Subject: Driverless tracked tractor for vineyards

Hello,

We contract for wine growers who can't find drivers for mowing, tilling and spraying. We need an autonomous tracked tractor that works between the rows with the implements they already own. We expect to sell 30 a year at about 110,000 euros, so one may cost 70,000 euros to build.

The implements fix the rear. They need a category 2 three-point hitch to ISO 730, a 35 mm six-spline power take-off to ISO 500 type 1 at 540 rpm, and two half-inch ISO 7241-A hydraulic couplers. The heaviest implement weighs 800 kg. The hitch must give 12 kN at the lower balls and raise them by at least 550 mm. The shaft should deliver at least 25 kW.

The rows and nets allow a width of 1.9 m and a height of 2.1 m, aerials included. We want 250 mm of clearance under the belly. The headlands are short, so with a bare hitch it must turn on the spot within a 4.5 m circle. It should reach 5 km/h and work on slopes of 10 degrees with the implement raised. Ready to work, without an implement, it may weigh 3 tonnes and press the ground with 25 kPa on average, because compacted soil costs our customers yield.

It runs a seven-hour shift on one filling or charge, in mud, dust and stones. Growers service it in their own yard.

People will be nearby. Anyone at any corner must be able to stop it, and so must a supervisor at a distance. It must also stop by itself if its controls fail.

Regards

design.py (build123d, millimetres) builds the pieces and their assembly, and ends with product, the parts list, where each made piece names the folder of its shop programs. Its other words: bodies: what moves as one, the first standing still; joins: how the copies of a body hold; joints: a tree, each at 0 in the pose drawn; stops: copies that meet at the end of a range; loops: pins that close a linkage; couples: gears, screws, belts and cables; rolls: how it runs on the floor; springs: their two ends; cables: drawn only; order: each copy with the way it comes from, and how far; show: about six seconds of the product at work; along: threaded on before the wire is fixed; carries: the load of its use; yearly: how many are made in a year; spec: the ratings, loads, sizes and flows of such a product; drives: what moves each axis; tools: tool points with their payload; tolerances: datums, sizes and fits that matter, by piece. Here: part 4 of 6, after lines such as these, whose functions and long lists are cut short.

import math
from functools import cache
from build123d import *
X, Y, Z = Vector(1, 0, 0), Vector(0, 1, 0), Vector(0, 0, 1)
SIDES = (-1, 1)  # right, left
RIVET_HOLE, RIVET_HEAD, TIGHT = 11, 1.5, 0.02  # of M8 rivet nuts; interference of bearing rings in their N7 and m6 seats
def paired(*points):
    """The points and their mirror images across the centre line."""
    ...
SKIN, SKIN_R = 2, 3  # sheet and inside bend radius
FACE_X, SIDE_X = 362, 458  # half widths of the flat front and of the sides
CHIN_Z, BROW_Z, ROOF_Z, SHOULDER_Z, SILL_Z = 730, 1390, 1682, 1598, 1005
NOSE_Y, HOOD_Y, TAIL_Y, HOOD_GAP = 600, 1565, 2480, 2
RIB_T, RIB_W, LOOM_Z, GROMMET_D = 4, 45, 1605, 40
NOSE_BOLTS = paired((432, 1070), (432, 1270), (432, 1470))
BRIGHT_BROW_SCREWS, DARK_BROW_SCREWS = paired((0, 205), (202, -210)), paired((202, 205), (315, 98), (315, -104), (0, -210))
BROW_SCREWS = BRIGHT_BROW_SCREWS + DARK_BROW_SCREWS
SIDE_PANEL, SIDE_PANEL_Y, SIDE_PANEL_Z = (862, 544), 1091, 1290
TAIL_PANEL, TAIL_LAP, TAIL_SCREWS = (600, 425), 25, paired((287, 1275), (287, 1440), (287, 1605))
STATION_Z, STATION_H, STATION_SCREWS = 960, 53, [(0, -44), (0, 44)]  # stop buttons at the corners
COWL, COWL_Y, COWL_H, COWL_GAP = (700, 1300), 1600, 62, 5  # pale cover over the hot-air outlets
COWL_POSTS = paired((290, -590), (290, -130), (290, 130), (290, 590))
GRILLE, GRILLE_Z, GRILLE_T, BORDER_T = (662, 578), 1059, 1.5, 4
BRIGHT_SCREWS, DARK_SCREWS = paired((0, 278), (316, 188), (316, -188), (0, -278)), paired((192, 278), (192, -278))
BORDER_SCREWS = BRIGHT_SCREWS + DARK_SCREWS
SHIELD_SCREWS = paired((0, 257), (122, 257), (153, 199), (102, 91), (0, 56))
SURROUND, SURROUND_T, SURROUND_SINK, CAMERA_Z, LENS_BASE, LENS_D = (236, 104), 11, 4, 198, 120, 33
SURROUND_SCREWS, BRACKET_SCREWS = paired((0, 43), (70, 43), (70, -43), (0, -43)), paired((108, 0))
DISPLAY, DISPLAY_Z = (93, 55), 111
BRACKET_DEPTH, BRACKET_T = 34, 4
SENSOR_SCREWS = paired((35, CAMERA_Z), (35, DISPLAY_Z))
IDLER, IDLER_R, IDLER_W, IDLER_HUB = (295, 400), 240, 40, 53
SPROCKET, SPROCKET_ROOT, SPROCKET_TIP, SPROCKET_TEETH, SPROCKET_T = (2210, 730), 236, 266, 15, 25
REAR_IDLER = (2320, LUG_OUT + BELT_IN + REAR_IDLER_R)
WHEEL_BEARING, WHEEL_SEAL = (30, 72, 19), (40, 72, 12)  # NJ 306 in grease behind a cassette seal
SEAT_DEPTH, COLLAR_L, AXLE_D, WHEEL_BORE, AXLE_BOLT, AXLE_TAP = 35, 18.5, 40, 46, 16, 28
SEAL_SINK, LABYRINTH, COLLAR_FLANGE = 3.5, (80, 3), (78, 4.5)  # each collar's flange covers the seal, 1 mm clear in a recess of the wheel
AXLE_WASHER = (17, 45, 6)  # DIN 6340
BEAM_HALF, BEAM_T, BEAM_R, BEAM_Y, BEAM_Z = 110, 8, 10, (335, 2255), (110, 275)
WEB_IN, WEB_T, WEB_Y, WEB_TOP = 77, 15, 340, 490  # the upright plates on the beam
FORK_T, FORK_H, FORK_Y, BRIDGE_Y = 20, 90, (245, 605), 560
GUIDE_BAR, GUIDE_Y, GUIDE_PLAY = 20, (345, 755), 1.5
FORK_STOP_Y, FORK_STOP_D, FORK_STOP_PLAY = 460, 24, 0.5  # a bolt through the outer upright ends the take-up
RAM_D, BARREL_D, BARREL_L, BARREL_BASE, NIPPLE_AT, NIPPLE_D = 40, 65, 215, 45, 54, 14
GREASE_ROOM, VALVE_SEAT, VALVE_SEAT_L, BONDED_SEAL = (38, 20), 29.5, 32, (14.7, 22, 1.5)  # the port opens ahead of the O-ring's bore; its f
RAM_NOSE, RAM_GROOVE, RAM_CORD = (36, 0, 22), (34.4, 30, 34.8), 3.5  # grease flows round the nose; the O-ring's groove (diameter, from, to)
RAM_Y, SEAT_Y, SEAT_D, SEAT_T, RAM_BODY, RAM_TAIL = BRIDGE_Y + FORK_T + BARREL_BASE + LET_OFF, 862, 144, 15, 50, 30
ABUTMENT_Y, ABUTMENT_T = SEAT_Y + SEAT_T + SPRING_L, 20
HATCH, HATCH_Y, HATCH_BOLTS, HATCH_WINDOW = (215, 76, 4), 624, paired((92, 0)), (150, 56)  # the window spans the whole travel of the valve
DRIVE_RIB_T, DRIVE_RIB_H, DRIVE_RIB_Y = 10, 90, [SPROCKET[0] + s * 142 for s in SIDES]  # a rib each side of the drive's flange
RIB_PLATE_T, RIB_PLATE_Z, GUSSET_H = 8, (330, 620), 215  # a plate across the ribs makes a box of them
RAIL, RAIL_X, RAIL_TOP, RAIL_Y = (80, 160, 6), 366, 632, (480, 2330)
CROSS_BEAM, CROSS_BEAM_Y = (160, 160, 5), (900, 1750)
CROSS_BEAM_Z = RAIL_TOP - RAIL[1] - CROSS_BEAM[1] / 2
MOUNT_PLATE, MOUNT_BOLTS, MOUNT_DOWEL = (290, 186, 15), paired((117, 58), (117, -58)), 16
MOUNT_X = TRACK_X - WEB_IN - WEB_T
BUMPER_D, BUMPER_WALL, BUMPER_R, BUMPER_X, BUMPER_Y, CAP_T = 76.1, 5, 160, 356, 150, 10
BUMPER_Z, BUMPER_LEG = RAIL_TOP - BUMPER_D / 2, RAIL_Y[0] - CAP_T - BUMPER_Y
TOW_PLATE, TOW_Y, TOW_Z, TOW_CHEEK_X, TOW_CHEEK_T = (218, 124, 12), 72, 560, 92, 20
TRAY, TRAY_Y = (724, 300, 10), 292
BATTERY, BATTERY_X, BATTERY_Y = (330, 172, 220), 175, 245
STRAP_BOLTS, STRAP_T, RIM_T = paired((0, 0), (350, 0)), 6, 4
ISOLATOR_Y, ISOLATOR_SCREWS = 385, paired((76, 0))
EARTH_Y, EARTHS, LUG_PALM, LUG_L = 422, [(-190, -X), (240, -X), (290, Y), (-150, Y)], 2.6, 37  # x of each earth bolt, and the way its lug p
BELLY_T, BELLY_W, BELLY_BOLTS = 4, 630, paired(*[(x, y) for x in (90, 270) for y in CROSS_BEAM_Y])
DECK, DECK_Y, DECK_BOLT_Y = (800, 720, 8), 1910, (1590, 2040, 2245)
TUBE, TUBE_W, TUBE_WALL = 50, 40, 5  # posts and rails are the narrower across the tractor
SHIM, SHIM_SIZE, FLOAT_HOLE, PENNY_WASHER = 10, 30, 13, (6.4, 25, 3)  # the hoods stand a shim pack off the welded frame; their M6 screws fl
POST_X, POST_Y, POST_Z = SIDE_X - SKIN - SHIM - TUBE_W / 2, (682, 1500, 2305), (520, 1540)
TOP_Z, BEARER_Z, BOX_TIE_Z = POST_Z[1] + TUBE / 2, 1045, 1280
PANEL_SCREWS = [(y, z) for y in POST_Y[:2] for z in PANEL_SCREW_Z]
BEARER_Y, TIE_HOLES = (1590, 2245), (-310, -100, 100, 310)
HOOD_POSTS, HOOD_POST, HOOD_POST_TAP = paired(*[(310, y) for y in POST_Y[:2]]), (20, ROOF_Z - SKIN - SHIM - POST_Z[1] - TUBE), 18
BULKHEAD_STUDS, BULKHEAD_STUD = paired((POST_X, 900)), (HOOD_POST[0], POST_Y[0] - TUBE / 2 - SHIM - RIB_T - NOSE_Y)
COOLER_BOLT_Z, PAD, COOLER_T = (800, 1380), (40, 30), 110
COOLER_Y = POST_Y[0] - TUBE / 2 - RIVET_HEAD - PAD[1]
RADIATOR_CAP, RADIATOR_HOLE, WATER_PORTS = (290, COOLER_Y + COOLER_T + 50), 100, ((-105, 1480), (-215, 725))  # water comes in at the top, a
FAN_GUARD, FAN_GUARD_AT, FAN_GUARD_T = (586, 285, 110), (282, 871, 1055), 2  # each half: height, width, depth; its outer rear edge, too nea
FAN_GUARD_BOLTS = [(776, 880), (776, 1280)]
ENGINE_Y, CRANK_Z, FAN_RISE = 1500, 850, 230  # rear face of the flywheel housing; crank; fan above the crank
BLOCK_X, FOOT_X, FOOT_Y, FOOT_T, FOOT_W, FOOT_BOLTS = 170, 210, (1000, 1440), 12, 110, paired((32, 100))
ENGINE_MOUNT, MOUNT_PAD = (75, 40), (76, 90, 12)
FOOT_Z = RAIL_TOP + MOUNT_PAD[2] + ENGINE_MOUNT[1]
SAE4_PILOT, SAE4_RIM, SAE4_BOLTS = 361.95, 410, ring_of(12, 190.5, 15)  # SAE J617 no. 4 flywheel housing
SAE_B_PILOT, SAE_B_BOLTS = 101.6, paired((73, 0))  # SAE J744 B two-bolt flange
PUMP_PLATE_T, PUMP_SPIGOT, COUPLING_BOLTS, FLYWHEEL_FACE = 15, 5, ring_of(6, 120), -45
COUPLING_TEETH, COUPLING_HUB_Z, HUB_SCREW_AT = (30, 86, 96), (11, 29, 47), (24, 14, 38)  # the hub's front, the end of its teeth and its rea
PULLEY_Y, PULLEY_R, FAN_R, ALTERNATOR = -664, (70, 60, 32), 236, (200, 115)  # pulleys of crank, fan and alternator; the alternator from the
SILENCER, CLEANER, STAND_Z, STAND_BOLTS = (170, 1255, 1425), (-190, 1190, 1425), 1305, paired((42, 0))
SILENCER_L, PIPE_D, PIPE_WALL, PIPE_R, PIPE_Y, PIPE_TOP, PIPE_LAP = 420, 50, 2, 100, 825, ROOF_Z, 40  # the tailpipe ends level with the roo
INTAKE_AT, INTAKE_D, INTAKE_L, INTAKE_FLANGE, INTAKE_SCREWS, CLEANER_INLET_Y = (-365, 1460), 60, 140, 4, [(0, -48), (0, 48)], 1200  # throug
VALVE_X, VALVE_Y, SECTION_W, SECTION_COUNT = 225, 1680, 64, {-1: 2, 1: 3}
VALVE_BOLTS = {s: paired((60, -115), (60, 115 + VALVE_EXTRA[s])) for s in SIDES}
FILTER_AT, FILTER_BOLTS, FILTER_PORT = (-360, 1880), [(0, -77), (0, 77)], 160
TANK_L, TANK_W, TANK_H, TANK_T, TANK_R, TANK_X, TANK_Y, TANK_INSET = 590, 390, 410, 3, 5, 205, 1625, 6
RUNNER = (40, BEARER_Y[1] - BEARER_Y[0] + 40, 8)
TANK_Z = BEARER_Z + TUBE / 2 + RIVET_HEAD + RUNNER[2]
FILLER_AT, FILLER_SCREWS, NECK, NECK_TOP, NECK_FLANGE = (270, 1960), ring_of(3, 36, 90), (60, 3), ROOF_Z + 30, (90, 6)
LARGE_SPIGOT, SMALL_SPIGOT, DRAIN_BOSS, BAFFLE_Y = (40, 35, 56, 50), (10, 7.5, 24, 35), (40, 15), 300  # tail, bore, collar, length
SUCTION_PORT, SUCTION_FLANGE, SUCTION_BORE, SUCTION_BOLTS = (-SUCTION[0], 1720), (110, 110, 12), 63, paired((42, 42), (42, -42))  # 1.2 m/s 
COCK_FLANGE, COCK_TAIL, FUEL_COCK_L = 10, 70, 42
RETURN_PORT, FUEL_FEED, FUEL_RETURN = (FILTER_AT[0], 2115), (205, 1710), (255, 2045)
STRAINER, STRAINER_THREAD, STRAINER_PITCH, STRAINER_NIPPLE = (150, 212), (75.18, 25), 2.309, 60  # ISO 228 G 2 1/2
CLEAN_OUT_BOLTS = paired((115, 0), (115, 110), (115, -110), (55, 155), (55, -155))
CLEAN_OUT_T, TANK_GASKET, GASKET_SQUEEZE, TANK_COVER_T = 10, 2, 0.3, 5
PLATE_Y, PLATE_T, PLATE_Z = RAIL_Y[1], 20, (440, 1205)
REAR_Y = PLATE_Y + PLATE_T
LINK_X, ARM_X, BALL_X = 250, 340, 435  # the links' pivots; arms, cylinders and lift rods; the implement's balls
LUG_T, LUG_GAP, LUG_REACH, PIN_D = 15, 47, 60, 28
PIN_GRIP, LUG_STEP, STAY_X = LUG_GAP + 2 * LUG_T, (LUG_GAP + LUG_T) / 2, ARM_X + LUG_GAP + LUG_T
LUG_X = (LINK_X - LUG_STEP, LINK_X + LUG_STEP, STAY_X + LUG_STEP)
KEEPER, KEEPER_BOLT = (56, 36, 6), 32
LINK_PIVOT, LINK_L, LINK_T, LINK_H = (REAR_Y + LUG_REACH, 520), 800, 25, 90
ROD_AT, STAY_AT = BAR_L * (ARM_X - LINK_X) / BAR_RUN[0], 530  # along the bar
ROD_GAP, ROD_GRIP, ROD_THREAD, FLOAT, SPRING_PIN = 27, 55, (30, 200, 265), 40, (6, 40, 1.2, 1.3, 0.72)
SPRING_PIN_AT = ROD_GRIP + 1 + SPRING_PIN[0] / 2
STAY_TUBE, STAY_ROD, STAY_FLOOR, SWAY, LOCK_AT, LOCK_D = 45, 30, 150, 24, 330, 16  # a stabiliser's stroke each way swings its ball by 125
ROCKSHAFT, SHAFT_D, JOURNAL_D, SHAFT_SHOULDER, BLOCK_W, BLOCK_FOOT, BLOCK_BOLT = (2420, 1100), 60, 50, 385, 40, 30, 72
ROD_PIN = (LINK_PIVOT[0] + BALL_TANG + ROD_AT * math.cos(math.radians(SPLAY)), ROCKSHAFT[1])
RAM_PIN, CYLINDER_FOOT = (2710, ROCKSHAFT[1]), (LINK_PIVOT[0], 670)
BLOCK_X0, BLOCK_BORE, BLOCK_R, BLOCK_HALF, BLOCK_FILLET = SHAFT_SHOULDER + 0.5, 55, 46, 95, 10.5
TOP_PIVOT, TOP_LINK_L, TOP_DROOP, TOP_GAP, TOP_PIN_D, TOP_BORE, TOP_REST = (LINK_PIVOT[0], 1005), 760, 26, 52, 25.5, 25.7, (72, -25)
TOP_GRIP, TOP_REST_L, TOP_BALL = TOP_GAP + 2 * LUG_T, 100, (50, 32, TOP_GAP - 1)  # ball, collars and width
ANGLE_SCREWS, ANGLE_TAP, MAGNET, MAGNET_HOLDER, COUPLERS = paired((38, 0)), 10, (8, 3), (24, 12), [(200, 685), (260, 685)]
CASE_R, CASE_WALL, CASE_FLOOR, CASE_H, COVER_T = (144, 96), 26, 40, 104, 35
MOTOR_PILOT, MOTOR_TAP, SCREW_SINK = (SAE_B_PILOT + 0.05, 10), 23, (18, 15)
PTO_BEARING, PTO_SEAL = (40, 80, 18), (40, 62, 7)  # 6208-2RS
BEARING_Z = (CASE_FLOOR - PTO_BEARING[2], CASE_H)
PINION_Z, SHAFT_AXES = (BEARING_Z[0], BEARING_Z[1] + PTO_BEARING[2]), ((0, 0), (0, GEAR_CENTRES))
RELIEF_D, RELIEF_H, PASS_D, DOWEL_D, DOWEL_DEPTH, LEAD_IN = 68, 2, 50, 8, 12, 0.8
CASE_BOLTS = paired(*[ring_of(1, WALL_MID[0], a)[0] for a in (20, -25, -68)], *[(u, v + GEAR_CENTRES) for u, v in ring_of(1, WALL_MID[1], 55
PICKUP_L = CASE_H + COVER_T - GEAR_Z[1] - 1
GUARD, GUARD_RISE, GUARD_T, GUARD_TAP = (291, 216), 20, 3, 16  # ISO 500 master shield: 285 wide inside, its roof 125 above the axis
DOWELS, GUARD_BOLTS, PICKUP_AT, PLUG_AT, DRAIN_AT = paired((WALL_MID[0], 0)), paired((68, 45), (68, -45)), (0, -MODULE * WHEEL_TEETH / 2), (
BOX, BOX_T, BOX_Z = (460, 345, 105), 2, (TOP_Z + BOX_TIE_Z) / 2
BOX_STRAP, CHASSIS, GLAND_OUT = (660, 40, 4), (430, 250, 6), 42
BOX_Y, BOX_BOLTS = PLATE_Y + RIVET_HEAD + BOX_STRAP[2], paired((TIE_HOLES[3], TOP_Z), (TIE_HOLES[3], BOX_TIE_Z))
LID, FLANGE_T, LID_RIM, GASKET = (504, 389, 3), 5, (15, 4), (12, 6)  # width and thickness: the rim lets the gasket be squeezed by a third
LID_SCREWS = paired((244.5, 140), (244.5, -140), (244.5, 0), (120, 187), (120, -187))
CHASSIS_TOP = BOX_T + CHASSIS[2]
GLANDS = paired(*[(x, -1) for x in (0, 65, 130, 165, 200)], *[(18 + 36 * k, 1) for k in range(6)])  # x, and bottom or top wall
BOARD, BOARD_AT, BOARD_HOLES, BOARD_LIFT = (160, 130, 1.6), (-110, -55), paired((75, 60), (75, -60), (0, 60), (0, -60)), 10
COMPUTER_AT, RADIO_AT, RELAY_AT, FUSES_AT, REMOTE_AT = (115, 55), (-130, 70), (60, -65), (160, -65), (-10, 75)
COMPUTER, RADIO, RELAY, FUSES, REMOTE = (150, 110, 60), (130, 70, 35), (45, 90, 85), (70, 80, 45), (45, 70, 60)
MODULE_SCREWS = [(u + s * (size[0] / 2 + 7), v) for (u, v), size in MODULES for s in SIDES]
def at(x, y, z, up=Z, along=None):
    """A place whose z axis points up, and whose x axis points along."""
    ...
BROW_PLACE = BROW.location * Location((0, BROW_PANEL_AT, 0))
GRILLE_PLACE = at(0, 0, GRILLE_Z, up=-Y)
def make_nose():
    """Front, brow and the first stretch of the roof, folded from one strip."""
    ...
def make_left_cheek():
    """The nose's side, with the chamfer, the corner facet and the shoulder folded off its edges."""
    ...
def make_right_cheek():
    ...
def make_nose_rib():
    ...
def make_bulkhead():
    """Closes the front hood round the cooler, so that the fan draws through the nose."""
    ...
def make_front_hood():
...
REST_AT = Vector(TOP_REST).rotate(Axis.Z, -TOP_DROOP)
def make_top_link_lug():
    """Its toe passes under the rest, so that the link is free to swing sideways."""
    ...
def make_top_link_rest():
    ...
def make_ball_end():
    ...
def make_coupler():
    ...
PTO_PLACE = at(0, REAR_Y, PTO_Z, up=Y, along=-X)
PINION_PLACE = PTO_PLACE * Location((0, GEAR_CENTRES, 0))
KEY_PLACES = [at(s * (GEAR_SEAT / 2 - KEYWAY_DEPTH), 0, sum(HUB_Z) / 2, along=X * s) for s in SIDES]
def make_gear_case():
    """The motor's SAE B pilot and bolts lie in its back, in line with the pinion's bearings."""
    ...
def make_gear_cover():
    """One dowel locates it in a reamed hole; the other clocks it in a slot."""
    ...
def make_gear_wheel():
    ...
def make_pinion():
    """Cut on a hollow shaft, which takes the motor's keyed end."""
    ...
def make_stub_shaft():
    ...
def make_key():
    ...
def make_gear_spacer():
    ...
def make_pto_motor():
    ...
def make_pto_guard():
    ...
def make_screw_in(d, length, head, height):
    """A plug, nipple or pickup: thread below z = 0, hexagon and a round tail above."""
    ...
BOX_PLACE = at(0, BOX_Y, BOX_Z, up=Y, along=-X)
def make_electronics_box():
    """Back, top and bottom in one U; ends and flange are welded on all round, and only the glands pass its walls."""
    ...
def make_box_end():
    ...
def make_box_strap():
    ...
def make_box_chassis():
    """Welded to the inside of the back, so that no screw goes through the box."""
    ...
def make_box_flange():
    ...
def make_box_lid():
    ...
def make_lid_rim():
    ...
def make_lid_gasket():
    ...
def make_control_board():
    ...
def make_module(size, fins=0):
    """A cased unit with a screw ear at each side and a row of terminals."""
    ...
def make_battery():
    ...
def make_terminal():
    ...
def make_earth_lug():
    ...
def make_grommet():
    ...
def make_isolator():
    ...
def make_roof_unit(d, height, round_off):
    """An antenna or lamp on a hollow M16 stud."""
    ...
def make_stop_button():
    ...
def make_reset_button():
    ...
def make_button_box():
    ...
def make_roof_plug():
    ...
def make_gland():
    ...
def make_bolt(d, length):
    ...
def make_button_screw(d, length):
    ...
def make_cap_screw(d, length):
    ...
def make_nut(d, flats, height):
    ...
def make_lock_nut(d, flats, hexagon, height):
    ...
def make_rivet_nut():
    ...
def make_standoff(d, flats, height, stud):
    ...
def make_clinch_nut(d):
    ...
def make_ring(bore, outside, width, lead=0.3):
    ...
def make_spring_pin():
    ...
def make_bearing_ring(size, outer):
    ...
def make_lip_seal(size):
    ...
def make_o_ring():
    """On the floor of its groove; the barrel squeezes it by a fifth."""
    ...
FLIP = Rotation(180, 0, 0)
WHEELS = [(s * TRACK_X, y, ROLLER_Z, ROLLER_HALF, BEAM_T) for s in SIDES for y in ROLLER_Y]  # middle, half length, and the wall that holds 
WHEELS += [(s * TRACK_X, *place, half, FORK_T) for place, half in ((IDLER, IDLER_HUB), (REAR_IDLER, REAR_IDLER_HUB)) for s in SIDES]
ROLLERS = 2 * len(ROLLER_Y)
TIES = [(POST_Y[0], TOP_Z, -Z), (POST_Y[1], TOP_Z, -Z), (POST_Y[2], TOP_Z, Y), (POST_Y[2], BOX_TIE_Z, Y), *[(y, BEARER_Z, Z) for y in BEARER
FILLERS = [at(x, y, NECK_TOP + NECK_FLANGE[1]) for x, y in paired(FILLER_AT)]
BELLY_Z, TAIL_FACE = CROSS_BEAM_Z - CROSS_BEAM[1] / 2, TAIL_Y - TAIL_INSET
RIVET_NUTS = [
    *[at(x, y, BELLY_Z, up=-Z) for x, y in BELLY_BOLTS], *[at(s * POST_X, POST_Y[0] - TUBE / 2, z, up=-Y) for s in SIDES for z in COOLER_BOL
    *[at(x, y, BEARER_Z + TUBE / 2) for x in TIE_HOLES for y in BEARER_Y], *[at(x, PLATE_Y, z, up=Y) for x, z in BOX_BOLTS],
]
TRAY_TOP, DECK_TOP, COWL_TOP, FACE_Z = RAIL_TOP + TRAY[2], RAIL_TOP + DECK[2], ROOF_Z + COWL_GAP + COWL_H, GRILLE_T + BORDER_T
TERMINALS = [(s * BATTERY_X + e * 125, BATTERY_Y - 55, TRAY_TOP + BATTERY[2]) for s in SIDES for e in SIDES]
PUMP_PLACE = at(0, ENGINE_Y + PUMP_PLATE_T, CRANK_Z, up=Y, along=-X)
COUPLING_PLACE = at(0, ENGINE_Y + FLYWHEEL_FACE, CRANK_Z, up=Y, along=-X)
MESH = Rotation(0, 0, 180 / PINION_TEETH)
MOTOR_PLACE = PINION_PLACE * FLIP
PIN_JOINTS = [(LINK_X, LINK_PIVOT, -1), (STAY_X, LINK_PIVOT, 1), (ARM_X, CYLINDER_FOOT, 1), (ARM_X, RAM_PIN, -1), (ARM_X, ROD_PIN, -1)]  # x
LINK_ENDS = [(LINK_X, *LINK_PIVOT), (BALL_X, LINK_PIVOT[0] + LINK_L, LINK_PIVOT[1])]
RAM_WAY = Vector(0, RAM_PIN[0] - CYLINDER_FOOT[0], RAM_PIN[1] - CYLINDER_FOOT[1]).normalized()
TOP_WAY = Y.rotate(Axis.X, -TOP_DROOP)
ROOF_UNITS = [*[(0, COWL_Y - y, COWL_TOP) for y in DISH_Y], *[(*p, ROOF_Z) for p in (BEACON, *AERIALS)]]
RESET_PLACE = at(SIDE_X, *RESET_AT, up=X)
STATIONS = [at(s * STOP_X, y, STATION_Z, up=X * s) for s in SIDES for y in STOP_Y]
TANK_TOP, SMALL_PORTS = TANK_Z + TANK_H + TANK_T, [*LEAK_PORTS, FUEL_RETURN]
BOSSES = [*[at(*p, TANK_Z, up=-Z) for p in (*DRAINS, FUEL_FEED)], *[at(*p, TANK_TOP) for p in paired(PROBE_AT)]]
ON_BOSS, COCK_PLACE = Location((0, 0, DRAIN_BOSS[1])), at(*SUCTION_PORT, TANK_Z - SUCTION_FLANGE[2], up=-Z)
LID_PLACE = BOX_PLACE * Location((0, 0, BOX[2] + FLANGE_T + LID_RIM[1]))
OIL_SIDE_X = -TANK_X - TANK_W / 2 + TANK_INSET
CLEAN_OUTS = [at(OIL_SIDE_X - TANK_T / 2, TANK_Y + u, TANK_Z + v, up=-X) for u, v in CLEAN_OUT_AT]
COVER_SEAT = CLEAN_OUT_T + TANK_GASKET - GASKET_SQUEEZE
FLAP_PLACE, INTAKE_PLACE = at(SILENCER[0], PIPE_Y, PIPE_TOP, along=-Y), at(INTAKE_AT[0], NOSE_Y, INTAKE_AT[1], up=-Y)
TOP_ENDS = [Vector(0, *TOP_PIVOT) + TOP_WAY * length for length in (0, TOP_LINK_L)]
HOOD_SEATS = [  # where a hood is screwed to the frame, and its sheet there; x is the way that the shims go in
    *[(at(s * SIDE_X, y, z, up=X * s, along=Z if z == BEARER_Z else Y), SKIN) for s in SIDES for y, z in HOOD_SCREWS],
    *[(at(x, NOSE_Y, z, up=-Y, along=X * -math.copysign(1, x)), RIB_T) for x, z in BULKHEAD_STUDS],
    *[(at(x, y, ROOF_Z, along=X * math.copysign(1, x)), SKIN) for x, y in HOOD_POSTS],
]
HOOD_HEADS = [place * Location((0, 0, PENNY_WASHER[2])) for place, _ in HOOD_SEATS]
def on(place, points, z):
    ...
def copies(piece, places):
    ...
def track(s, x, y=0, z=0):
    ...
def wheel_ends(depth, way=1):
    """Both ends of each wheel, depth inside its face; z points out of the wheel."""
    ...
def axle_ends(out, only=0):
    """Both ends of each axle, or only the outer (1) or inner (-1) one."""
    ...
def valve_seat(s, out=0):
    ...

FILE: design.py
def drive_place(s):
    return at(*track(s, 0, *SPROCKET), up=X * s, along=Z)


def stay_place(s):
    return at(*stay_foot(s), up=stay_way(s).cross(Z), along=stay_way(s))


def rod_pin_place(s):
    return at(*on_link(s, -ROD_GRIP / 2, ROD_AT), up=-link_side(s), along=link_way(s))


def block_place(s):
    return at(s * BLOCK_X0, *ROCKSHAFT, up=X * s, along=Z * -s)


def guard_place(s):
    return at(s * (FAN_GUARD_AT[0] - FAN_GUARD[1] / 2), *FAN_GUARD_AT[1:], up=-Y, along=Z * -s)


def pin_places(s):
    """Where the keepers of one side lie; the last pin stands upright, in the stabiliser's eye on the link."""
    across = [at(s * (x + way * PIN_GRIP / 2), *place, up=X * (s * way)) for x, place, way in PIN_JOINTS]
    return [*across, at(*(stay_eye(s) + Z * PIN_GRIP / 2), along=link_side(s))]


def gland_places(depth):
    return [BOX_PLACE * at(x, s * (BOX[1] / 2 - depth), GLAND_OUT, up=Y * (-s if depth else s)) for x, s in GLANDS]


KEEPERS = [*pin_places(-1), *pin_places(1), at(TOP_GRIP / 2, *TOP_PIVOT, up=X)]

if __name__ == "__main__":
    m5x8, m5x10, m5x12 = make_button_screw(5, 8), make_button_screw(5, 10), make_button_screw(5, 12)
    m6x12, m6x16, m8x16, m8x25, m8x30 = make_bolt(6, 12), make_bolt(6, 16), make_bolt(8, 16), make_bolt(8, 25), make_bolt(8, 30)
    m6x25, m8x20, m12x30, ball = make_button_screw(6, 25), make_bolt(8, 20), make_bolt(12, 30), make_ball()
    assembly = Compound(children=[
        *copies(make_rail(), [at(s * RAIL_X, RAIL_Y[0], RAIL_TOP - RAIL[1] / 2, up=Y, along=-X) for s in SIDES]),  # Rail
        *copies(make_cross_beam(), [at(0, y, CROSS_BEAM_Z, up=X) for y in CROSS_BEAM_Y]),  # Cross beam
        *copies(make_mount_plate(), [at(s * (MOUNT_X - MOUNT_PLATE[2]), y, CROSS_BEAM_Z, up=X * s) for s in SIDES for y in CROSS_BEAM_Y]),  # Mount plate
        *copies(make_rail_cap(), [at(s * RAIL_X, RAIL_Y[0], RAIL_TOP - RAIL[1] / 2) for s in SIDES]),  # Rail cap
        *copies(make_mount_pad(), [at(s * RAIL_X, y, RAIL_TOP) for s in SIDES for y in FOOT_Y]),  # Mount pad
        at(0, BUMPER_Y, BUMPER_Z) * make_front_tube(),  # Front tube-1
        *copies(make_tow_cheek(), [at(s * TOW_CHEEK_X, BUMPER_Y, BUMPER_Z) for s in SIDES]),  # Tow cheek
        at(0, TOW_Y, TOW_Z) * make_tow_plate(),  # Tow plate-1
        at(0, TRAY_Y, RAIL_TOP) * make_battery_tray(),  # Battery tray-1
        at(0, BATTERY_Y, TRAY_TOP) * make_battery_rim(),  # Battery rim-1
        *copies(make_post(), [at(s * POST_X, y, POST_Z[0], along=X * s) for s in SIDES for y in POST_Y]),  # Post
        *copies(make_top_rail(), [at(s * POST_X, POST_Y[0] - TUBE / 2, TOP_Z, up=Y) for s in SIDES]),  # Top rail
        *copies(make_sill_rail(), [at(s * POST_X, POST_Y[1] + TUBE / 2, BEARER_Z, up=Y, along=X * s) for s in SIDES]),  # Sill rail
        *copies(make_cross_tie(), [at(0, y, z, up=X, along=way) for y, z, way in TIES]),  # Cross tie
        at(0, PLATE_Y, 0) * make_rear_plate(),  # Rear plate-1
        *copies(make_hood_post(), [at(x, y, TOP_Z + TUBE / 2) for x, y in HOOD_POSTS]),  # Hood post
        *copies(make_bulkhead_stud(), [at(x, POST_Y[0] - TUBE / 2, z, up=-Y) for x, z in BULKHEAD_STUDS]),  # Bulkhead stud
        *copies(make_front_stop_arm(), [at(s * (POST_X + TUBE_W / 2), POST_Y[0], STATION_Z, up=Z * s, along=X * s) for s in SIDES]),  # Front stop arm
        *copies(make_rear_stop_arm(), [at(s * POST_X, REAR_Y, STATION_Z, up=Z * s, along=X * s) for s in SIDES]),  # Rear stop arm
        *copies(make_stop_plate(), STATIONS),  # Stop plate
        at(0, POST_Y[2] - TUBE / 2, 0) * make_heat_shield(),  # Heat shield-1
        *copies(make_hitch_cheek(), [at(s * (ARM_X + e * LUG_STEP), *LINK_PIVOT) for s in SIDES for e in SIDES]),  # Hitch cheek
        *copies(make_hitch_lug(), [*[at(s * x, *LINK_PIVOT) for s in SIDES for x in LUG_X], *[at(*(stay_eye(s) + Z * e * LUG_STEP), up=Z.cross(link_side(s)), along=Z) for s in SIDES for e in SIDES]]),  # Hitch lug
        *copies(make_top_link_lug(), [at(s * (TOP_GAP + LUG_T) / 2, *TOP_PIVOT) for s in SIDES]),  # Top link lug
        at(0, TOP_PIVOT[0] + REST_AT.X, TOP_PIVOT[1] + REST_AT.Y, up=X, along=TOP_WAY) * make_top_link_rest(),  # Top link rest-1
        *copies(make_rivet_nut(), RIVET_NUTS),  # Rivet nut
        at(0, 0, BELLY_Z - RIVET_HEAD) * make_belly_plate(),  # Belly plate-1
        *copies(m8x25, [at(x, y, BELLY_Z - RIVET_HEAD - BELLY_T, up=-Z) for x, y in BELLY_BOLTS]),  # Belly bolt
        at(0, DECK_Y, RAIL_TOP) * make_deck(),  # Deck-1
        *copies(m6x16, [at(s * RAIL_X, y, DECK_TOP) for s in SIDES for y in DECK_BOLT_Y]),  # Deck bolt

        *copies(make_belt(), [at(*track(s, 0)) for s in SIDES]),  # Rubber track
        *copies(make_track_beam(), [at(*track(s, 0)) for s in SIDES]),  # Track beam
        *copies(make_idler_cheek(), [at(*track(s, e * (BEAM_HALF - BEAM_T - FORK_T / 2), *REAR_IDLER)) for s in SIDES for e in SIDES]),  # Idler cheek
        *copies(make_drive_web(), [at(*track(s, -WEB_IN - WEB_T / 2)) for s in SIDES]),  # Drive web
        *copies(make_guide_web(), [at(*track(s, WEB_IN + WEB_T / 2)) for s in SIDES]),  # Guide web
        *copies(make_guide_bar(), [at(*track(s, e * (WEB_IN - GUIDE_BAR / 2), GUIDE_Y[0], IDLER[1] + h * ((FORK_H + GUIDE_BAR) / 2 + GUIDE_PLAY * (h < 0))), up=Y) for s in SIDES for e in SIDES for h in SIDES]),  # Guide bar
        *copies(make_abutment(), [at(*track(s, 0, ABUTMENT_Y, IDLER[1])) for s in SIDES]),  # Abutment
        *copies(make_guide_lid(), [at(*track(s, 0, ABUTMENT_Y + ABUTMENT_T, WEB_TOP)) for s in SIDES]),  # Guide lid
        *copies(make_gusset(), [at(*track(s, -WEB_IN, DRIVE_RIB_Y[0], BEAM_Z[1]), along=X * s) for s in SIDES]),  # Gusset
        *copies(make_front_drive_rib(), [at(s * MOUNT_X, DRIVE_RIB_Y[0], 0, along=X * -s) for s in SIDES]),  # Front drive rib
        *copies(make_rear_drive_rib(), [at(s * MOUNT_X, DRIVE_RIB_Y[1], 0, along=X * -s) for s in SIDES]),  # Rear drive rib
        *copies(make_rib_plate(), [at(s * (MOUNT_X - DRIVE_RIB_H + RIB_PLATE_T / 2), 0, 0) for s in SIDES]),  # Rib plate
        *copies(make_hatch(), [at(*track(s, WEB_IN + WEB_T, HATCH_Y, IDLER[1]), up=X * s) for s in SIDES]),  # Hatch
        *copies(m8x16, [at(*track(s, WEB_IN + WEB_T + HATCH[2], HATCH_Y + u, IDLER[1]), up=X * s) for s in SIDES for u, _ in HATCH_BOLTS]),  # Hatch bolt
        *copies(make_bolt(14, 30), [at(s * (MOUNT_X - MOUNT_PLATE[2]), y + u, CROSS_BEAM_Z + v, up=X * -s) for s in SIDES for y in CROSS_BEAM_Y for u, v in MOUNT_BOLTS]),  # Mount bolt
        *copies(make_ring(0, MOUNT_DOWEL, 2 * WEB_T, 2), [at(s * (MOUNT_X - WEB_T), y, CROSS_BEAM_Z, up=X * s) for s in SIDES for y in CROSS_BEAM_Y]),  # Mount dowel
        *copies(make_roller(), [at(*w[:3], up=X) for w in WHEELS[:ROLLERS]]),  # Roller
        *copies(make_roller_axle(), [at(*w[:3], up=X) for w in WHEELS[:ROLLERS]]),  # Roller axle
        *copies(make_idler(), [at(*track(s, 0, *IDLER), up=X) for s in SIDES]),  # Idler
        *copies(make_idler_axle(), [at(*track(s, 0, *IDLER), up=X) for s in SIDES]),  # Idler axle
        *copies(make_rear_idler(), [at(*track(s, 0, *REAR_IDLER), up=X) for s in SIDES]),  # Rear idler
        *copies(make_rear_idler_axle(), [at(*track(s, 0, *REAR_IDLER), up=X) for s in SIDES]),  # Rear idler axle
        *copies(make_bearing_ring(WHEEL_BEARING, False), wheel_ends(SEAT_DEPTH)),  # Wheel bearing inner ring
        *copies(make_bearing_ring(WHEEL_BEARING, True), wheel_ends(SEAT_DEPTH)),  # Wheel bearing outer ring
        *copies(make_seal_collar(), wheel_ends(SEAT_DEPTH - WHEEL_BEARING[2])),  # Seal collar
        *copies(make_cassette_seal(False), wheel_ends(SEAL_SINK, way=-1)),  # Wheel seal
        *copies(make_cassette_seal(True), wheel_ends(SEAL_SINK, way=-1)),  # Wheel seal sleeve
        *copies(make_ring(*AXLE_WASHER), axle_ends(0)),  # Axle washer
        *copies(make_bolt(AXLE_BOLT, 30), axle_ends(AXLE_WASHER[2], -1)),  # Axle bolt
        *copies(make_grease_bolt(), axle_ends(AXLE_WASHER[2], 1)),  # Grease bolt
        *copies(make_fork_arm(), [at(*track(s, e * (WEB_IN - 1 - FORK_T / 2), *IDLER)) for s in SIDES for e in SIDES]),  # Fork arm
        *copies(make_fork_bridge(), [at(*track(s, 0, BRIDGE_Y, IDLER[1])) for s in SIDES]),  # Fork bridge
        *copies(make_bolt(FORK_STOP_D, 35), [at(*track(s, WEB_IN + WEB_T, FORK_STOP_Y, IDLER[1]), up=X * s) for s in SIDES]),  # Fork stop bolt
        *copies(make_grease_barrel(), [at(*track(s, 0, BRIDGE_Y + FORK_T, IDLER[1]), up=Y, along=X * s) for s in SIDES]),  # Grease barrel
        *copies(make_bolt(AXLE_BOLT, 45), [at(*track(s, 0, BRIDGE_Y, IDLER[1]), up=-Y) for s in SIDES]),  # Barrel bolt
        *copies(make_ring(*BONDED_SEAL, 0), map(valve_seat, SIDES)),  # Valve seal
        *copies(make_screw_in(NIPPLE_D, 11, BONDED_SEAL[1], 34), [valve_seat(s, BONDED_SEAL[2]) for s in SIDES]),  # Grease valve
        *copies(make_grease_ram(), [at(*track(s, 0, RAM_Y, IDLER[1]), up=Y) for s in SIDES]),  # Grease ram
        *copies(make_o_ring(), [at(*track(s, 0, RAM_Y + sum(RAM_GROOVE[1:]) / 2, IDLER[1]), up=Y) for s in SIDES]),  # Ram seal
        *copies(make_spring_seat(), [at(*track(s, 0, SEAT_Y, IDLER[1]), up=Y) for s in SIDES]),  # Spring seat
        *copies(make_recoil_spring(), [at(*track(s, 0, SEAT_Y + SEAT_T, IDLER[1]), up=Y) for s in SIDES]),  # Recoil spring
        *copies(make_lock_nut(24, 36, 21.5, 28.7), [at(*track(s, 0, ABUTMENT_Y + ABUTMENT_T, IDLER[1]), up=Y) for s in SIDES]),  # Preload nut
        *copies(make_drive_case(), map(drive_place, SIDES)),  # Travel drive case
        *copies(make_drive_rotor(), map(drive_place, SIDES)),  # Travel drive rotor
        *copies(make_drive_hub(), map(drive_place, SIDES)),  # Travel drive hub
        *copies(make_bolt(14, 35), [p * FLIP for s in SIDES for p in on(drive_place(s), DRIVE_TAPS, -WEB_IN - WEB_T)]),  # Drive bolt
        *copies(make_sprocket(), [at(*track(s, 0, *SPROCKET)) for s in SIDES]),  # Sprocket
        *copies(make_bolt(14, 45), [p for s in SIDES for p in on(drive_place(s), DRIVE_TAPS, SPROCKET_T / 2)]),  # Sprocket bolt

        *copies(make_engine_mount(), [at(s * RAIL_X, y, RAIL_TOP + MOUNT_PAD[2]) for s in SIDES for y in FOOT_Y]),  # Engine mount
        *copies(make_engine_foot(), [at(s * RAIL_X, y, FOOT_Z, along=X * s) for s in SIDES for y in FOOT_Y]),  # Engine foot
        *copies(make_bolt(12, 25), [at(s * RAIL_X, y, FOOT_Z + FOOT_T) for s in SIDES for y in FOOT_Y]),  # Engine mount bolt
        *copies(m12x30, [at(s * (FOOT_X + FOOT_T), y + u, FOOT_Z + v, up=X * s) for s in SIDES for y in FOOT_Y for u, v in FOOT_BOLTS]),  # Foot bolt
        ENGINE_PLACE * make_engine(),  # Engine-1
        ENGINE_PLACE * make_crankshaft(),  # Crankshaft-1
        at(0, ENGINE_Y, CRANK_Z + FAN_RISE) * make_fan(),  # Fan-1
        ENGINE_PLACE * at(ALTERNATOR[0], 0, ALTERNATOR[1]) * make_alternator_pulley(),  # Alternator pulley-1
        ENGINE_PLACE * make_fan_belt(),  # Fan belt-1
        COUPLING_PLACE * make_coupling(),  # Coupling-1
        *copies(make_cap_screw(8, 25), on(COUPLING_PLACE, COUPLING_BOLTS, 10)),  # Coupling screw
        COUPLING_PLACE * make_coupling_hub(),  # Coupling hub-1
        COUPLING_PLACE * at(*HUB_SCREW_AT, up=Y) * make_cap_screw(10, 35),  # Hub screw-1
        PUMP_PLACE * Location((0, 0, -PUMP_PLATE_T)) * make_pump_plate(),  # Pump plate-1
        *copies(make_bolt(10, 30), on(PUMP_PLACE, SAE4_BOLTS, 0)),  # Housing bolt

        PUMP_PLACE * make_pumps(),  # Pumps-1
        PUMP_PLACE * make_pump_shaft(),  # Pump shaft-1
        *copies(m12x30, on(PUMP_PLACE, SAE_B_BOLTS, 16)),  # Flange bolt
        *copies(make_buffer(*PAD, 8, 23), [at(s * POST_X, COOLER_Y + PAD[1], z, up=-Y) for s in SIDES for z in COOLER_BOLT_Z]),  # Cooler pad
        at(0, COOLER_Y + COOLER_T, CRANK_Z + FAN_RISE) * make_cooler(),  # Cooler-1
        *copies(make_bolt(8, 14), [at(s * POST_X, COOLER_Y - 4, z, up=-Y) for s in SIDES for z in COOLER_BOLT_Z]),  # Cooler bolt
        guard_place(-1) * make_right_fan_guard(),  # Right fan guard-1
        guard_place(1) * make_left_fan_guard(),  # Left fan guard-1
        *copies(m6x12, [at(s * FAN_GUARD_AT[0], y, z, up=X * s) for s in SIDES for y, z in FAN_GUARD_BOLTS]),  # Fan guard bolt
        at(*SILENCER) * make_silencer(),  # Silencer-1
        at(SILENCER[0], SILENCER[1] - SILENCER_L / 2, SILENCER[2]) * make_tailpipe(),  # Tailpipe-1
        FLAP_PLACE * make_flap_clamp(),  # Flap clamp-1
        FLAP_PLACE * make_rain_flap(),  # Rain flap-1
        at(*CLEANER) * make_air_cleaner(),  # Air cleaner-1
        INTAKE_PLACE * make_air_intake(),  # Air intake-1
        *copies(m5x10, on(INTAKE_PLACE, INTAKE_SCREWS, INTAKE_FLANGE)),  # Intake screw
        *copies(m8x16, [ENGINE_PLACE * at(x, y, z + 6) for x, y, z in STAND_TAPS]),  # Stand bolt
        at(-VALVE_X, VALVE_Y, DECK_TOP) * make_valve_group(-1),  # Right valve group-1
        at(VALVE_X, VALVE_Y, DECK_TOP) * make_valve_group(1),  # Left valve group-1
        *copies(m8x30, [at(s * VALVE_X + u, VALVE_Y + v, DECK_TOP + 20) for s in SIDES for u, v in VALVE_BOLTS[s]]),  # Valve bolt
        at(*FILTER_AT, DECK_TOP) * make_return_filter(),  # Return filter-1
        *copies(m6x16, on(at(*FILTER_AT, DECK_TOP), FILTER_BOLTS, 9)),  # Filter bolt
        at(-TANK_X, TANK_Y, TANK_Z) * make_oil_tank(),  # Oil tank-1
        at(TANK_X, TANK_Y, TANK_Z) * make_fuel_tank(),  # Fuel tank-1
        *copies(make_tank_lid(), [at(s * TANK_X, TANK_Y, TANK_TOP - TANK_T / 2, up=Z * s, along=X * s) for s in SIDES]),  # Tank lid
        *copies(make_tank_side(), [at(s * TANK_X + e * (TANK_W / 2 - TANK_INSET), TANK_Y, TANK_Z) for s in SIDES for e in SIDES][1:]),  # Tank side
        at(OIL_SIDE_X, TANK_Y, TANK_Z) * make_cleanout_side(),  # Cleanout side-1
        *copies(make_cleanout_flange(), CLEAN_OUTS),  # Cleanout flange
        *copies(make_tank_gasket(), [p * Location((0, 0, CLEAN_OUT_T - GASKET_SQUEEZE / 2)) for p in CLEAN_OUTS]),  # Tank gasket
        *copies(make_tank_cover(), [p * Location((0, 0, COVER_SEAT)) for p in CLEAN_OUTS]),  # Tank cover
        *copies(m8x16, [q for p in CLEAN_OUTS for q in on(p, CLEAN_OUT_BOLTS, COVER_SEAT + TANK_COVER_T)]),  # Cover bolt
        at(OIL_SIDE_X + TANK_T / 2, RETURN_PORT[1], TANK_Z + TANK_T) * make_diffuser(),  # Diffuser-1
        at(*SUCTION_PORT, TANK_Z + TANK_T) * make_strainer_nipple(),  # Strainer nipple-1
        at(*SUCTION_PORT, TANK_Z + TANK_T + STRAINER_NIPPLE - STRAINER_THREAD[1]) * make_suction_strainer(),  # Suction strainer-1
        *copies(make_tank_baffle(), [at(s * TANK_X, TANK_Y + BAFFLE_Y, TANK_Z) for s in SIDES]),  # Tank baffle
        at(*RETURN_PORT, TANK_Z) * make_large_spigot(),  # Large spigot-1
        *copies(make_small_spigot(), [at(*p, TANK_Z) for p in SMALL_PORTS]),  # Small spigot
        *copies(make_standpipe(), [at(x, y, TANK_Z + TANK_T, along=X if x < -TANK_X else -X) for x, y in SMALL_PORTS]),  # Standpipe
        at(*SUCTION_PORT, TANK_Z, up=-Z) * make_suction_flange(),  # Suction flange-1
        COCK_PLACE * make_suction_cock(),  # Suction cock-1
        *copies(m8x20, on(COCK_PLACE, SUCTION_BOLTS, COCK_FLANGE)),  # Cock bolt
        *copies(make_drain_boss(), BOSSES),  # Drain boss
        *copies(make_screw_in(16, 16, 22, 7), [*[p * ON_BOSS for p in BOSSES[:2]], PTO_PLACE * Location((*DRAIN_AT, CASE_H + COVER_T))]),  # Drain plug
        BOSSES[2] * ON_BOSS * make_fuel_cock(),  # Fuel cock-1
        *copies(make_level_probe(), [p * ON_BOSS for p in BOSSES[3:]]),  # Level probe
        *copies(make_tank_runner(), [at(x, sum(BEARER_Y) / 2, TANK_Z - RUNNER[2]) for x in TIE_HOLES]),  # Tank runner
        *copies(m8x30, [at(x, y, TANK_Z) for x in TIE_HOLES for y in BEARER_Y]),  # Tank bolt
        *copies(make_filler_neck(), [at(*p, TANK_TOP) for p in paired(FILLER_AT)]),  # Filler neck
        *copies(make_filler_flange(), [at(*p, NECK_TOP) for p in paired(FILLER_AT)]),  # Filler flange
        FILLERS[0] * make_filler(),  # Oil cap-1
        FILLERS[1] * make_filler(),  # Fuel cap-1
        *copies(m5x10, [q for p in FILLERS for q in on(p, FILLER_SCREWS, 4)]),  # Filler screw

        PTO_PLACE * make_gear_case(),  # Gear case-1
        PTO_PLACE * Location((0, 0, CASE_H)) * make_gear_cover(),  # Gear cover-1
        *copies(make_ring(0, DOWEL_D, 20, LEAD_IN), on(PTO_PLACE, DOWELS, CASE_H - 10)),  # Dowel
        *copies(make_cap_screw(10, 140), on(PTO_PLACE, CASE_BOLTS, CASE_H + COVER_T - SCREW_SINK[1])),  # Case screw
        PTO_PLACE * make_stub_shaft(),  # Stub shaft-1
        PTO_PLACE * make_gear_wheel(),  # Gear wheel-1
        *copies(make_key(), [PTO_PLACE * p for p in KEY_PLACES]),  # Wheel key
        PTO_PLACE * make_gear_spacer(),  # Gear spacer-1
        PINION_PLACE * MESH * make_pinion(),  # Pinion-1
        *copies(make_bearing_ring(PTO_BEARING, False), [PTO_PLACE * Location((*p, z)) for p in SHAFT_AXES for z in BEARING_Z]),  # Gear bearing inner ring
        *copies(make_bearing_ring(PTO_BEARING, True), [PTO_PLACE * Location((*p, z)) for p in SHAFT_AXES for z in BEARING_Z]),  # Gear bearing outer ring
        PTO_PLACE * Location((0, 0, CASE_H + COVER_T - 1)) * FLIP * make_lip_seal(PTO_SEAL),  # Stub seal-1
        MOTOR_PLACE * make_pto_motor(),  # PTO motor-1
        MOTOR_PLACE * MESH.inverse() * make_keyed_shaft(70, 42),  # PTO motor shaft-1
        *copies(make_bolt(12, 35), on(MOTOR_PLACE, SAE_B_BOLTS, 16)),  # Motor bolt
        PTO_PLACE * Location((0, GUARD_RISE, CASE_H + COVER_T)) * make_pto_guard(),  # PTO guard-1
        *copies(m8x16, on(PTO_PLACE, GUARD_BOLTS, CASE_H + COVER_T + GUARD_T)),  # Guard bolt
        PTO_PLACE * Location((*PICKUP_AT, CASE_H + COVER_T)) * make_screw_in(12, PICKUP_L, 17, 25),  # Speed pickup-1
        PTO_PLACE * Location((*PLUG_AT, CASE_H + COVER_T)) * make_screw_in(16, 16, 22, 12),  # Oil plug-1

        at(0, *ROCKSHAFT, up=X) * make_rockshaft(),  # Rockshaft-1
        *copies(make_lift_arm(), [at(s * (ARM_X + e * LUG_STEP), *ROCKSHAFT) for s in SIDES for e in SIDES]),  # Lift arm
        *copies(make_bearing_block(), map(block_place, SIDES)),  # Bearing block
        *copies(make_ring(JOURNAL_D, BLOCK_BORE, BLOCK_W), map(block_place, SIDES)),  # Rockshaft bush
        *copies(make_bolt(16, 50), [at(s * (BLOCK_X0 + BLOCK_W / 2), REAR_Y + BLOCK_FOOT, ROCKSHAFT[1] + e * BLOCK_BOLT, up=Y) for s in SIDES for e in SIDES]),  # Block bolt
        at(SHAFT_SHOULDER + BLOCK_W, *ROCKSHAFT, up=-X) * make_ring(0, *MAGNET),  # Angle magnet-1
        at(SHAFT_SHOULDER + BLOCK_W, *ROCKSHAFT, up=X) * make_magnet_holder(),  # Magnet holder-1
        block_place(1) * Location((0, 0, BLOCK_W)) * make_angle_sensor(),  # Angle sensor-1
        *copies(make_cap_screw(4, 12), on(block_place(1), ANGLE_SCREWS, BLOCK_W + 4)),  # Angle sensor screw
        *copies(make_lower_link(), [at(*on_link(s, 0, 0), up=link_way(s), along=link_side(s)) for s in SIDES]),  # Lower link
        *copies(make_ball_end(), [at(s * x, y, z, up=X, along=way) for s in SIDES for (x, y, z), way in zip(LINK_ENDS, (Y, -Y))]),  # Ball end
        *copies(ball, [at(s * x, y, z, up=X) for s in SIDES for x, y, z in LINK_ENDS]),  # Link ball
        *copies(make_stabiliser_tube(), map(stay_place, SIDES)),  # Stabiliser tube
        *copies(make_stabiliser_rod(), map(stay_place, SIDES)),  # Stabiliser rod
        *copies(ball, [p for s in SIDES for p in (at(*stay_foot(s), up=X), at(*stay_eye(s)))]),  # Stabiliser ball
        *copies(make_lock_pin(), [stay_place(s) * at(LOCK_AT, STAY_TUBE / 2, 0, up=Y) for s in SIDES]),  # Lock pin
        *copies(make_cylinder_barrel(), [at(s * ARM_X, *CYLINDER_FOOT, up=X.cross(RAM_WAY) * s, along=RAM_WAY) for s in SIDES]),  # Lift cylinder barrel
        *copies(make_cylinder_rod(), [at(s * ARM_X, *RAM_PIN, up=X.cross(RAM_WAY), along=RAM_WAY) for s in SIDES]),  # Lift cylinder rod
        *copies(make_lift_rod(), [at(*on_link(s, 0, ROD_AT), up=X, along=Z) for s in SIDES]),  # Lift rod
        *copies(make_lift_fork(), [at(*on_link(s, 0, ROD_AT), up=link_side(s), along=Z) for s in SIDES]),  # Lift rod fork
        *copies(ball, [at(s * ARM_X, *ROD_PIN, up=X) for s in SIDES]),  # Lift rod ball
        *copies(make_rod_pin(), map(rod_pin_place, SIDES)),  # Rod pin
        *copies(make_spring_pin(), [rod_pin_place(s) * at(SPRING_PIN[1] / 2, 0, -SPRING_PIN_AT, up=X) for s in SIDES]),  # Spring pin
        *copies(make_hitch_pin(), KEEPERS[:-1]),  # Hitch pin
        at(0, *TOP_PIVOT, up=X.cross(TOP_WAY), along=TOP_WAY) * make_top_link(),  # Top link-1
        *copies(make_top_link_ball(), [at(*p, up=X) for p in TOP_ENDS]),  # Top link ball
        KEEPERS[-1] * make_top_link_pin(),  # Top link pin-1
        *copies(make_keeper(), KEEPERS),  # Keeper
        *copies(m8x20, [p * Location((-KEEPER_BOLT, 0, KEEPER[2])) for p in KEEPERS]),  # Keeper bolt
        *copies(make_coupler(), [at(x, REAR_Y, z, up=Y) for x, z in COUPLERS]),  # Implement coupler

        *copies(make_battery(), [at(s * BATTERY_X, BATTERY_Y, TRAY_TOP) for s in SIDES]),  # Battery
        *copies(make_terminal(), [at(*p) for p in TERMINALS[1::2]]),  # Plus terminal
        *copies(make_terminal(), [at(*p) for p in TERMINALS[::2]]),  # Minus terminal
        at(0, BATTERY_Y, TRAY_TOP + BATTERY[2]) * make_battery_strap(),  # Battery strap-1
        *copies(make_bolt(8, 235), on(at(0, BATTERY_Y, TRAY_TOP), STRAP_BOLTS, BATTERY[2] + STRAP_T)),  # Strap bolt
        *copies(make_earth_lug(), [at(x, EARTH_Y, TRAY_TOP, along=way) for x, way in EARTHS]),  # Earth lug
        *copies(make_bolt(8, 12), [at(x, EARTH_Y, TRAY_TOP + LUG_PALM) for x, _ in EARTHS]),  # Earth bolt
        at(0, ISOLATOR_Y, TRAY_TOP) * make_isolator(),  # Isolator-1
        *copies(make_cap_screw(5, 12), on(at(0, ISOLATOR_Y, TRAY_TOP), ISOLATOR_SCREWS, 6)),  # Isolator screw
        BOX_PLACE * make_electronics_box(),  # Electronics box-1
        *copies(make_box_end(), on(BOX_PLACE, paired((BOX[0] / 2 - 2 * BOX_T, 0)), 0)),  # Box end
        BOX_PLACE * Location((0, 0, BOX_T)) * make_box_chassis(),  # Box chassis-1
        BOX_PLACE * Location((0, 0, BOX[2])) * make_box_flange(),  # Box flange-1
        *copies(make_box_strap(), [at(0, BOX_Y, z, up=-Y) for z in (BOX_TIE_Z, TOP_Z)]),  # Box strap
        *copies(m8x25, [at(x, BOX_Y, z, up=Y) for x, z in BOX_BOLTS]),  # Box bolt
        LID_PLACE * make_box_lid(),  # Box lid-1
        LID_PLACE * FLIP * make_lid_rim(),  # Lid rim-1
        LID_PLACE * FLIP * make_lid_gasket(),  # Lid gasket-1
        *copies(m5x12, on(LID_PLACE, LID_SCREWS, LID[2])),  # Lid screw
        *copies(make_gland(), gland_places(0)),  # Cable gland
        *copies(make_nut(20, 26, 6), gland_places(BOX_T)),  # Gland nut
        *copies(make_standoff(3, 5.5, BOARD_LIFT, 5), on(BOX_PLACE * Location(BOARD_AT), BOARD_HOLES, CHASSIS_TOP)),  # Board standoff
        BOX_PLACE * Location((*BOARD_AT, CHASSIS_TOP + BOARD_LIFT)) * make_control_board(),  # Control board-1
        *copies(make_cap_screw(3, 6), on(BOX_PLACE * Location(BOARD_AT), BOARD_HOLES, CHASSIS_TOP + BOARD_LIFT + BOARD[2])),  # Board screw
        BOX_PLACE * Location((*COMPUTER_AT, CHASSIS_TOP)) * make_module(COMPUTER, 12),  # Navigation computer-1
        BOX_PLACE * Location((*RADIO_AT, CHASSIS_TOP)) * make_module(RADIO),  # Satellite receiver-1
        BOX_PLACE * Location((*RELAY_AT, CHASSIS_TOP)) * make_module(RELAY),  # Safety relay-1
        BOX_PLACE * Location((*FUSES_AT, CHASSIS_TOP)) * make_module(FUSES),  # Fuse box-1
        BOX_PLACE * Location((*REMOTE_AT, CHASSIS_TOP)) * make_module(REMOTE),  # Radio stop receiver-1
        *copies(make_cap_screw(4, 8), on(BOX_PLACE, MODULE_SCREWS, CHASSIS_TOP + 3)),  # Module screw

        at(0, 0, 0) * make_nose(),  # Nose-1
        at(0, 0, 0) * make_left_cheek(),  # Left cheek-1
        at(0, 0, 0) * make_right_cheek(),  # Right cheek-1
        at(0, NOSE_Y, 0) * make_nose_rib(),  # Nose rib-1
        *copies(m6x12, [at(x, NOSE_Y - RIB_T, z, up=-Y) for x, z in NOSE_BOLTS]),  # Nose bolt
        *copies(make_clinch_nut(5), [p * FLIP for p in on(GRILLE_PLACE, BORDER_SCREWS, -SKIN) + on(BROW_PLACE, BROW_SCREWS, -SKIN)]),  # Nose clinch nut
        BROW_PLACE * make_brow_panel(),  # Brow panel-1
        *copies(m5x8, on(BROW_PLACE, BRIGHT_BROW_SCREWS, SKIN)),  # Brow screw
        *copies(m5x8, on(BROW_PLACE, DARK_BROW_SCREWS, SKIN)),  # Dark brow screw
        GRILLE_PLACE * make_grille(),  # Grille-1
        GRILLE_PLACE * Location((0, 0, GRILLE_T)) * make_border(),  # Grille border-1
        *copies(m5x12, on(GRILLE_PLACE, BRIGHT_SCREWS, FACE_Z)),  # Border screw
        *copies(m5x12, on(GRILLE_PLACE, DARK_SCREWS, FACE_Z)),  # Dark border screw
        GRILLE_PLACE * Location((0, 0, FACE_Z)) * make_camera_plate(),  # Camera plate-1
        *copies(m5x8, on(GRILLE_PLACE, SHIELD_SCREWS, FACE_Z + BORDER_T)),  # Camera plate screw
        GRILLE_PLACE * Location((0, CAMERA_Z, FACE_Z + BORDER_T)) * make_camera_surround(),  # Camera surround-1
        *copies(make_button_screw(4, 12), on(GRILLE_PLACE * Location((0, CAMERA_Z)), SURROUND_SCREWS, FACE_Z + BORDER_T + SURROUND_T - SURROUND_SINK)),  # Surround screw
        *copies(make_button_screw(4, 16), on(GRILLE_PLACE * Location((0, CAMERA_Z)), BRACKET_SCREWS, FACE_Z + BORDER_T + SURROUND_T - SURROUND_SINK)),  # Bracket screw
        GRILLE_PLACE * Location((0, 0, FACE_Z)) * make_camera_bracket(),  # Camera bracket-1
        GRILLE_PLACE * Location((0, CAMERA_Z, FACE_Z)) * make_stereo_camera(),  # Stereo camera-1
        GRILLE_PLACE * Location((0, DISPLAY_Z, FACE_Z)) * make_range_sensor(),  # Range sensor-1
        *copies(make_button_screw(4, 10), [p * FLIP for p in on(GRILLE_PLACE, SENSOR_SCREWS, FACE_Z - BRACKET_DEPTH - BRACKET_T)]),  # Sensor screw
        at(0, 0, 0) * make_front_hood(),  # Front hood-1
        at(0, NOSE_Y, 0) * make_bulkhead(),  # Bulkhead-1
        *copies(make_clinch_nut(6), [at(x, NOSE_Y + RIB_T, z, up=Y) for x, z in NOSE_BOLTS]),  # Bulkhead clinch nut
        at(0, NOSE_Y, LOOM_Z, up=Y) * make_grommet(),  # Grommet-1
        at(*RADIATOR_CAP, ROOF_Z) * make_roof_plug(),  # Roof plug-1
        *copies(m6x25, HOOD_HEADS[-len(HOOD_POSTS) :]),  # Roof screw
        at(0, 0, 0) * make_rear_hood(),  # Rear hood-1
        at(0, TAIL_FACE, 0) * make_tail_wall(),  # Tail wall-1
        *copies(make_clinch_nut(5), [at(x, TAIL_FACE - SKIN, z, up=-Y) for x, z in TAIL_SCREWS]),  # Tail clinch nut
        at(0, TAIL_FACE, 0) * make_tail_panel(),  # Tail panel-1
        *copies(m5x8, [at(x, TAIL_FACE + SKIN, z, up=Y) for x, z in TAIL_SCREWS]),  # Tail screw

        *copies(make_side_panel(), [at(s * (SIDE_X + SKIN / 2), SIDE_PANEL_Y, SIDE_PANEL_Z) for s in SIDES]),  # Side panel
        *copies(make_clinch_nut(5), [at(s * (SIDE_X - SKIN), y, z, up=X * -s) for s in SIDES for y, z in PANEL_SCREWS]),  # Panel clinch nut
        *copies(m5x8, [at(s * (SIDE_X + SKIN), y, z, up=X * s) for s in SIDES for y, z in PANEL_SCREWS]),  # Panel screw
        *copies(make_shim_pack(), [place * Location((0, 0, -t)) for place, t in HOOD_SEATS]),  # Shim pack
        *copies(make_ring(*PENNY_WASHER), [place for place, _ in HOOD_SEATS]),  # Hood washer
        *copies(m6x25, HOOD_HEADS[: -len(HOOD_POSTS)]),  # Hood screw
        *copies(make_clinch_nut(5), [at(x, COWL_Y + y, ROOF_Z - SKIN, up=-Z) for x, y in COWL_POSTS]),  # Roof clinch nut
        *copies(make_standoff(5, 10, COWL_TOP - SKIN - ROOF_Z, 8), [at(x, COWL_Y + y, ROOF_Z) for x, y in COWL_POSTS]),  # Cowl standoff
        at(0, COWL_Y, COWL_TOP, up=-Z) * make_cowl(),  # Cowl-1
        *copies(m5x8, [at(x, COWL_Y + y, COWL_TOP) for x, y in COWL_POSTS]),  # Cowl screw
        *copies(make_roof_unit(140, 55, 38), [at(*p) for p in ROOF_UNITS[:2]]),  # Satellite antenna
        at(*ROOF_UNITS[2]) * make_roof_unit(105, 95, 35),  # Beacon-1
        *copies(make_roof_unit(12, 200, 5), [at(*p) for p in ROOF_UNITS[3:]]),  # Radio aerial
        *copies(make_nut(16, 24, 8), [at(x, y, z - SKIN, up=-Z) for x, y, z in ROOF_UNITS]),  # Roof nut
        *copies(make_button_box(), STATIONS),  # Button box
        *copies(make_cap_screw(5, 10), [q for p in STATIONS for q in on(p, STATION_SCREWS, 3)]),  # Button box screw
        *copies(make_stop_button(), [p * Location((0, 0, STATION_H)) for p in STATIONS]),  # Stop button
        RESET_PLACE * make_reset_button(),  # Reset button-1
